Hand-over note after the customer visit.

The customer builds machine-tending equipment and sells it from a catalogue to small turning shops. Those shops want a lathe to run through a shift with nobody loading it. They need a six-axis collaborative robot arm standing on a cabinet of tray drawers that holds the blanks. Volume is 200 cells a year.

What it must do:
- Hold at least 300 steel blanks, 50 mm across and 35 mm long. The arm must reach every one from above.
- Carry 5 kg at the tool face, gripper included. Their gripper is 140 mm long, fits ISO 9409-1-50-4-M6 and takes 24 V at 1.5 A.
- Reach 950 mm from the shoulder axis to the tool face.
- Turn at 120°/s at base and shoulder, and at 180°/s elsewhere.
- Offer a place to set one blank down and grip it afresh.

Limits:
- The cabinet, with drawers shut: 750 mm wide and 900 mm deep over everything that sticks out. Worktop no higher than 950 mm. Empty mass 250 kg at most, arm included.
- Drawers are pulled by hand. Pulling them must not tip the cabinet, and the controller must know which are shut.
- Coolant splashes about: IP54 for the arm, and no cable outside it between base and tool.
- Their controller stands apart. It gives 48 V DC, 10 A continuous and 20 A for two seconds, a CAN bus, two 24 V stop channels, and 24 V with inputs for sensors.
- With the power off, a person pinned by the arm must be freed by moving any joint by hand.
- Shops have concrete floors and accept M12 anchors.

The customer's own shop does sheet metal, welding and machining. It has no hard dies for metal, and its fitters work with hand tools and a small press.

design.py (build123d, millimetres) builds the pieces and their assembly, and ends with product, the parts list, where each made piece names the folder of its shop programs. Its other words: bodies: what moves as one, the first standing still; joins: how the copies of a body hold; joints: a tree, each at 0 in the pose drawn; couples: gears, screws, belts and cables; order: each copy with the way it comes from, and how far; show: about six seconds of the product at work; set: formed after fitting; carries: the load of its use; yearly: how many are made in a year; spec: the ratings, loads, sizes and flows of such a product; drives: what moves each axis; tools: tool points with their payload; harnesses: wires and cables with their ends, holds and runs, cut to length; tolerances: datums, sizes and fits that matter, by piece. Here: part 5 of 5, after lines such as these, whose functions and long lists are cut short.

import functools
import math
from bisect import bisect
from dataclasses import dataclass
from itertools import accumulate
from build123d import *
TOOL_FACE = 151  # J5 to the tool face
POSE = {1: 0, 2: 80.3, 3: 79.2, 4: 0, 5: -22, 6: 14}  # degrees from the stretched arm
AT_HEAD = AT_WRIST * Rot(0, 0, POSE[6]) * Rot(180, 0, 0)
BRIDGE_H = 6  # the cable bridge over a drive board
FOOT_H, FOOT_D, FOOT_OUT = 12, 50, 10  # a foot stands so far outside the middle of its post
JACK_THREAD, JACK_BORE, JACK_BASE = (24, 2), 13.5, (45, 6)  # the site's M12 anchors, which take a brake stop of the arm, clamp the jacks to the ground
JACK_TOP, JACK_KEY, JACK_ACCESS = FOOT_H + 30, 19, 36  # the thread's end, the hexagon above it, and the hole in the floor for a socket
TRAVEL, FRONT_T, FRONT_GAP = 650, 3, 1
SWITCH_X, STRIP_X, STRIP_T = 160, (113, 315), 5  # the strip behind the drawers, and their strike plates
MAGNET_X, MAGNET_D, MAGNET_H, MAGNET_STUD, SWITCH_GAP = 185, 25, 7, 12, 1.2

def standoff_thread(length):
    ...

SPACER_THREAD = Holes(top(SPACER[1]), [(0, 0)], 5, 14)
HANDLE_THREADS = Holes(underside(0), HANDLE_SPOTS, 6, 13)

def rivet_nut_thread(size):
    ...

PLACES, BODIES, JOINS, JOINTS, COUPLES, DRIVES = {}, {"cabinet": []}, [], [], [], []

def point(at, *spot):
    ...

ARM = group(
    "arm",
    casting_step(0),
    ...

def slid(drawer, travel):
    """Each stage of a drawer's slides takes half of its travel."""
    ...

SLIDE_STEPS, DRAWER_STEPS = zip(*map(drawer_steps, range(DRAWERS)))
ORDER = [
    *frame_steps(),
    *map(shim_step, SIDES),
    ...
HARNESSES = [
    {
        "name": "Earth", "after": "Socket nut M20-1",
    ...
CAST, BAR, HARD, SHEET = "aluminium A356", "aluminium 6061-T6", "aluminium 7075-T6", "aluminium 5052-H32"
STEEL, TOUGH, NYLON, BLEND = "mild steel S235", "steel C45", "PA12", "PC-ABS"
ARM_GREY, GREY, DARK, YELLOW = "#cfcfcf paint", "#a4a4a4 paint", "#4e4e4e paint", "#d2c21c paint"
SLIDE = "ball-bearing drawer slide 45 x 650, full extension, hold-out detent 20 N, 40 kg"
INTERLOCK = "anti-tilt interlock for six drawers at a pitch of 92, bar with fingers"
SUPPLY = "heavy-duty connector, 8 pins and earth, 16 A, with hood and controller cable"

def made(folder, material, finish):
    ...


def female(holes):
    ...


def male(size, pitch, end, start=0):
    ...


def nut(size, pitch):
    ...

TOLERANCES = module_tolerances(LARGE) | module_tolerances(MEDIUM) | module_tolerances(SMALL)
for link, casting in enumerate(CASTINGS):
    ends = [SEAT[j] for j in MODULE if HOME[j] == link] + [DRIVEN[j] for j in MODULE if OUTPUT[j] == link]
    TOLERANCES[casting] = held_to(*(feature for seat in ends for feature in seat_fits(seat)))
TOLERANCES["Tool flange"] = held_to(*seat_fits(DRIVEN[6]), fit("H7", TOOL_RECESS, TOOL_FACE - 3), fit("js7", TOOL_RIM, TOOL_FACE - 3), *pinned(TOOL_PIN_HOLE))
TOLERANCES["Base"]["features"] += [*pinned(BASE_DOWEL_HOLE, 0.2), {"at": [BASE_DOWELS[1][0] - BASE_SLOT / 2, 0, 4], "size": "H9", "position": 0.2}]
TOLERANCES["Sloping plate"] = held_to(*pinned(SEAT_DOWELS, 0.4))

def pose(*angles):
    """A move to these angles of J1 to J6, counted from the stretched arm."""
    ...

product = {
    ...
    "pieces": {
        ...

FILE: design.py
        "Socket nut M12": {"bought": "panel nut M12 x 1", "material": "brass", "finish": "nickel", "threads": nut(12, 1)},
        "Supply socket": {"bought": SUPPLY, "material": "zinc die casting", "finish": DARK, "grams": 70, "threads": male(20, 1, -9)},
        "Supply plug": {"bought": SUPPLY, "material": "zinc die casting", "finish": DARK, "grams": 130},
        "Standoff M3x25": {"bought": "hexagon standoff M3 x 25, male and female, 5 across flats", "material": "brass", "finish": "nickel", "threads": male(3, 0.5, -6) + female(standoff_thread(25))},
        "Standoff M3x20": {"bought": "hexagon standoff M3 x 20, male and female, 5 across flats", "material": "brass", "finish": "nickel", "threads": male(3, 0.5, -6) + female(standoff_thread(20))},
        "Standoff M3x6": {"bought": "hexagon standoff M3 x 6, male and female, 5 across flats", "material": "brass", "finish": "nickel", "threads": male(3, 0.5, -6) + female(standoff_thread(BRIDGE_H))},
        "Front left post": made("front_left_post", STEEL, GREY),
        "Rear left post": made("rear_left_post", STEEL, GREY),
        "Slide upright left": made("slide_upright_left", STEEL, GREY),
        "Front right post": made("front_right_post", STEEL, GREY),
        "Rear right post": made("rear_right_post", STEEL, GREY),
        "Slide upright right": made("slide_upright_right", STEEL, GREY),
        "Lower side rail": made("lower_side_rail", STEEL, GREY),
        "Lower cross rail": made("lower_cross_rail", STEEL, GREY),
        "Upper side rail": made("upper_side_rail", STEEL, GREY),
        "Upper cross rail": made("upper_cross_rail", STEEL, GREY),
        "Bearer": made("bearer", STEEL, GREY),
        "Sole plate": made("sole_plate", STEEL, GREY),
        "Anchor lug": made("anchor_lug", STEEL, GREY),
        "Corner pad": made("corner_pad", STEEL, GREY),
        "Bracket pad": made("bracket_pad", STEEL, GREY),
        "Bracket foot": made("bracket_foot", STEEL, GREY),
        "Sloping plate": made("sloping_plate", STEEL, GREY),
        "Front pillar": made("front_pillar", STEEL, GREY),
        "Rear pillar": made("rear_pillar", STEEL, GREY),
        "Floor": made("floor", "steel DC01", GREY),
        "Side panel": made("side_panel", "steel DC01", GREY),
        "Front panel": made("front_panel", "steel DC01", GREY),
        "Rear panel": made("rear_panel", "steel DC01", GREY),
        "Side band": made("side_band", BAR, YELLOW),
        "Cross band": made("cross_band", BAR, YELLOW),
        "Regrip nest": made("regrip_nest", BAR, "#707070 anodised aluminium"),
        "Top plate": made("top_plate", SHEET, GREY),
        "Drawer pan": made("drawer_pan", SHEET, GREY),
        "Drawer front": made("drawer_front", SHEET, GREY),
        "Tray base": made("tray_base", SHEET, "#d0d0d0 anodised aluminium"),
        "Tray grid": made("tray_grid", SHEET, "#d0d0d0 anodised aluminium"),
        "Strike plate": made("strike_plate", STEEL, "zinc steel"),
        "Sensor strip": made("sensor_strip", STEEL, "zinc steel"),
        "Slide shim": made("slide_shim", SHEET, "aluminium"),
        "Slide cabinet rail": {"bought": SLIDE, "material": "zinc steel", "finish": "zinc steel", "grams": 350},
        "Slide middle rail": {"bought": SLIDE, "material": "zinc steel", "finish": "zinc steel", "grams": 330},
        "Slide drawer rail": {"bought": SLIDE, "material": "zinc steel", "finish": "zinc steel", "grams": 265},
        "Handle": {"bought": "bow handle 18 x 156, M6", "material": "aluminium", "finish": YELLOW, "grams": 145, "threads": female(HANDLE_THREADS)},
        "Foot": {"bought": "levelling foot M12 x 30 with hexagon and nylon patch, base 50, 450 kg", "material": "steel on a rubber pad", "finish": DARK, "grams": 150, "threads": male(12, 1.75, FOOT_H + 30, FOOT_H)},
        "Anchor jack": {"bought": "hollow levelling screw M24 x 2 for an M12 anchor, base 45", "material": "steel", "finish": "blackened steel", "threads": male(*JACK_THREAD, JACK_TOP, JACK_BASE[1])},
        "Tray spacer": {"bought": "press-in spacer M5, 12 x 20, knurled spigot 7", "material": "aluminium", "finish": DARK, "threads": female(SPACER_THREAD)},
        "Pot magnet": {"bought": "pot magnet 25 x 7 with M4 stud, 40 N", "material": "steel and ferrite", "finish": "nickel", "grams": 20, "threads": male(4, 0.7, -MAGNET_STUD)},
        "Drawer sensor": {"bought": "inductive proximity sensor M12, range 2 mm, PNP, 24 V, with lock nut", "material": "brass", "finish": "nickel", "grams": 25, "threads": male(12, 1, -7)},
        "Drawer damper": {"bought": "miniature hydraulic shock absorber M12 x 1, stroke 10, 9 J, with stop and lock nut", "material": "steel", "finish": "blackened steel", "grams": 35, "threads": male(12, 1, -7)},
        "Distribution box": {"bought": "sensor distribution box, six M8 ports and an M12 trunk, 24 V", "material": "plastic", "finish": "black plastic", "grams": 110},
        "Dowel 4x10": {"bought": "ISO2338 4x10"},
        "Diamond pin 4x12": {"bought": "diamond locating pin 4 m6 x 12, relieved over 4, hardened", "material": "steel", "finish": "bright steel", "grams": 1},
        "Dowel 8x16": {"bought": "ISO2338 8x16"},
        "Serrated washer M4": {"bought": "serrated lock washer DIN 6798 A for M4", "material": "spring steel", "finish": "zinc steel"},
        "Serrated washer M6": {"bought": "serrated lock washer DIN 6798 A for M6", "material": "spring steel", "finish": "zinc steel"},
        "Serrated washer M8": {"bought": "serrated lock washer DIN 6798 A for M8", "material": "spring steel", "finish": "zinc steel"},
        "Serrated washer M10": {"bought": "serrated lock washer DIN 6798 A for M10", "material": "spring steel", "finish": "zinc steel"},
        "Washer M10": {"bought": "ISO7089 M10"},
        "Nut M5": {"bought": "ISO4032 M5"},
        "Nut M4, thread lock": {"bought": "ISO4032 M4"},
        "Clinch nut M4": {"bought": "CLINCH M4"},
        "Tray pin": {"bought": "STANDOFF M4x8"},
        "Earth stud": {"bought": "STUD M4x12"},
        "Socket nut M20": {"bought": "panel nut M20 x 1", "material": "brass", "finish": "nickel", "threads": nut(20, 1)},
        "Rivet nut M4": {"bought": "blind rivet nut M4, reduced head, sheet 0.5-3, steel", "material": "zinc steel", "finish": "zinc steel", "grams": 1.1, "set": True, "threads": female(rivet_nut_thread(4))},
        "Rivet nut M6": {"bought": "blind rivet nut M6, reduced head, sheet 0.5-3, steel", "material": "zinc steel", "finish": "zinc steel", "grams": 3.4, "set": True, "threads": female(rivet_nut_thread(6))},
        "Interlock bar": {"bought": INTERLOCK, "material": "aluminium with steel catches", "finish": "aluminium", "grams": 620},
        "Interlock finger": {"bought": INTERLOCK, "material": "zinc steel", "finish": "zinc steel", "grams": 12, "threads": male(4, 0.7, 0.5 - STRIP_T)},
        "Button screw M4x12, thread lock": {"bought": "ISO7380 M4x12", "finish": "blackened steel"},
        "Button screw M4x8, thread lock": {"bought": "ISO7380 M4x8", "finish": "blackened steel"},
        "Button screw M5x12, thread lock": {"bought": "ISO7380 M5x12", "finish": "blackened steel"},
        "Button screw M6x16, thread lock": {"bought": "ISO7380 M6x16", "finish": "blackened steel"},
        "Cap screw M10x40, thread lock": {"bought": "ISO4762 M10x40", "finish": "blackened steel"},
        "Cap screw M2.5x16, thread lock": {"bought": "ISO4762 M2.5x16", "finish": "blackened steel"},
        "Cap screw M3x10, thread lock": {"bought": "ISO4762 M3x10", "finish": "blackened steel"},
        "Cap screw M3x12, thread lock": {"bought": "ISO4762 M3x12", "finish": "blackened steel"},
        "Cap screw M3x14, thread lock": {"bought": "ISO4762 M3x14", "finish": "blackened steel"},
        "Cap screw M3x16, thread lock": {"bought": "ISO4762 M3x16", "finish": "blackened steel"},
        "Cap screw M3x20, thread lock": {"bought": "ISO4762 M3x20", "finish": "blackened steel"},
        "Cap screw M3x6, thread lock": {"bought": "ISO4762 M3x6", "finish": "blackened steel"},
        "Cap screw M4x12, thread lock": {"bought": "ISO4762 M4x12", "finish": "blackened steel"},
        "Cap screw M4x16, thread lock": {"bought": "ISO4762 M4x16", "finish": "blackened steel"},
        "Cap screw M4x20, thread lock": {"bought": "ISO4762 M4x20", "finish": "blackened steel"},
        "Cap screw M5x16, thread lock": {"bought": "ISO4762 M5x16", "finish": "blackened steel"},
        "Cap screw M5x20, thread lock": {"bought": "ISO4762 M5x20", "finish": "blackened steel"},
        "Cap screw M5x25, thread lock": {"bought": "ISO4762 M5x25", "finish": "blackened steel"},
        "Cap screw M8x22, thread lock": {"bought": "ISO4762 M8x22", "finish": "blackened steel"},
        "Countersunk screw M3x8, nylon patch": {"bought": "ISO10642 M3x8", "finish": "blackened steel"},
        "Countersunk screw M4x20": {"bought": "ISO10642 M4x20", "finish": "blackened steel"},
        "Countersunk screw M8x25, thread lock": {"bought": "ISO10642 M8x25", "finish": "zinc steel"},
        "Cover screw M3x8, nylon patch": {"bought": "ISO4762 M3x8", "finish": "blackened steel"},
        "Earth screw M3x6": {"bought": "ISO4762 M3x6", "finish": "zinc steel"},
        "Tapping screw 2.9x9.5": {"bought": "TAPPING 2.9x9.5", "finish": "blackened steel"},
    },
    "bodies": BODIES,
    "joins": JOINS,
    "joints": JOINTS,
    "couples": COUPLES,
    "drives": DRIVES,
    "tools": [{"on": "Tool flange-1", "at": point(AT_HEAD, 0, 0, TOOL_FACE), "payload_kg": 5}],  # with the gripper
    "harnesses": HARNESSES,
    "tolerances": TOLERANCES,
    "order": ORDER,
    "show": [
        {"move": pose(0, 99, 37, 0, 9, 0), "seconds": 1},
        {"move": pose(0, 60, 85, 0, 0, 0), "seconds": 0.9},
        {"move": pose(-66, 58, 70, 36, -45, -8), "seconds": 1.2},
        {"move": {**pose(-66, 58, 70, 36, -45, 175), **slid(1, -TRAVEL)}, "seconds": 1.3},
        {"move": {**pose(-20, 45, 90, 0, 10, 90), **slid(2, TRAVEL)}, "seconds": 1.3},
        {"move": pose(*POSE.values()), "seconds": 1},
    ],
    "carries": [{"on": ["Tray base-1", "Tray base-2"], "newtons": 300}],  # 56 steel blanks of 50 x 35
    "spec": {"grams": 200000, "volts": 48, "watts": 350},
}
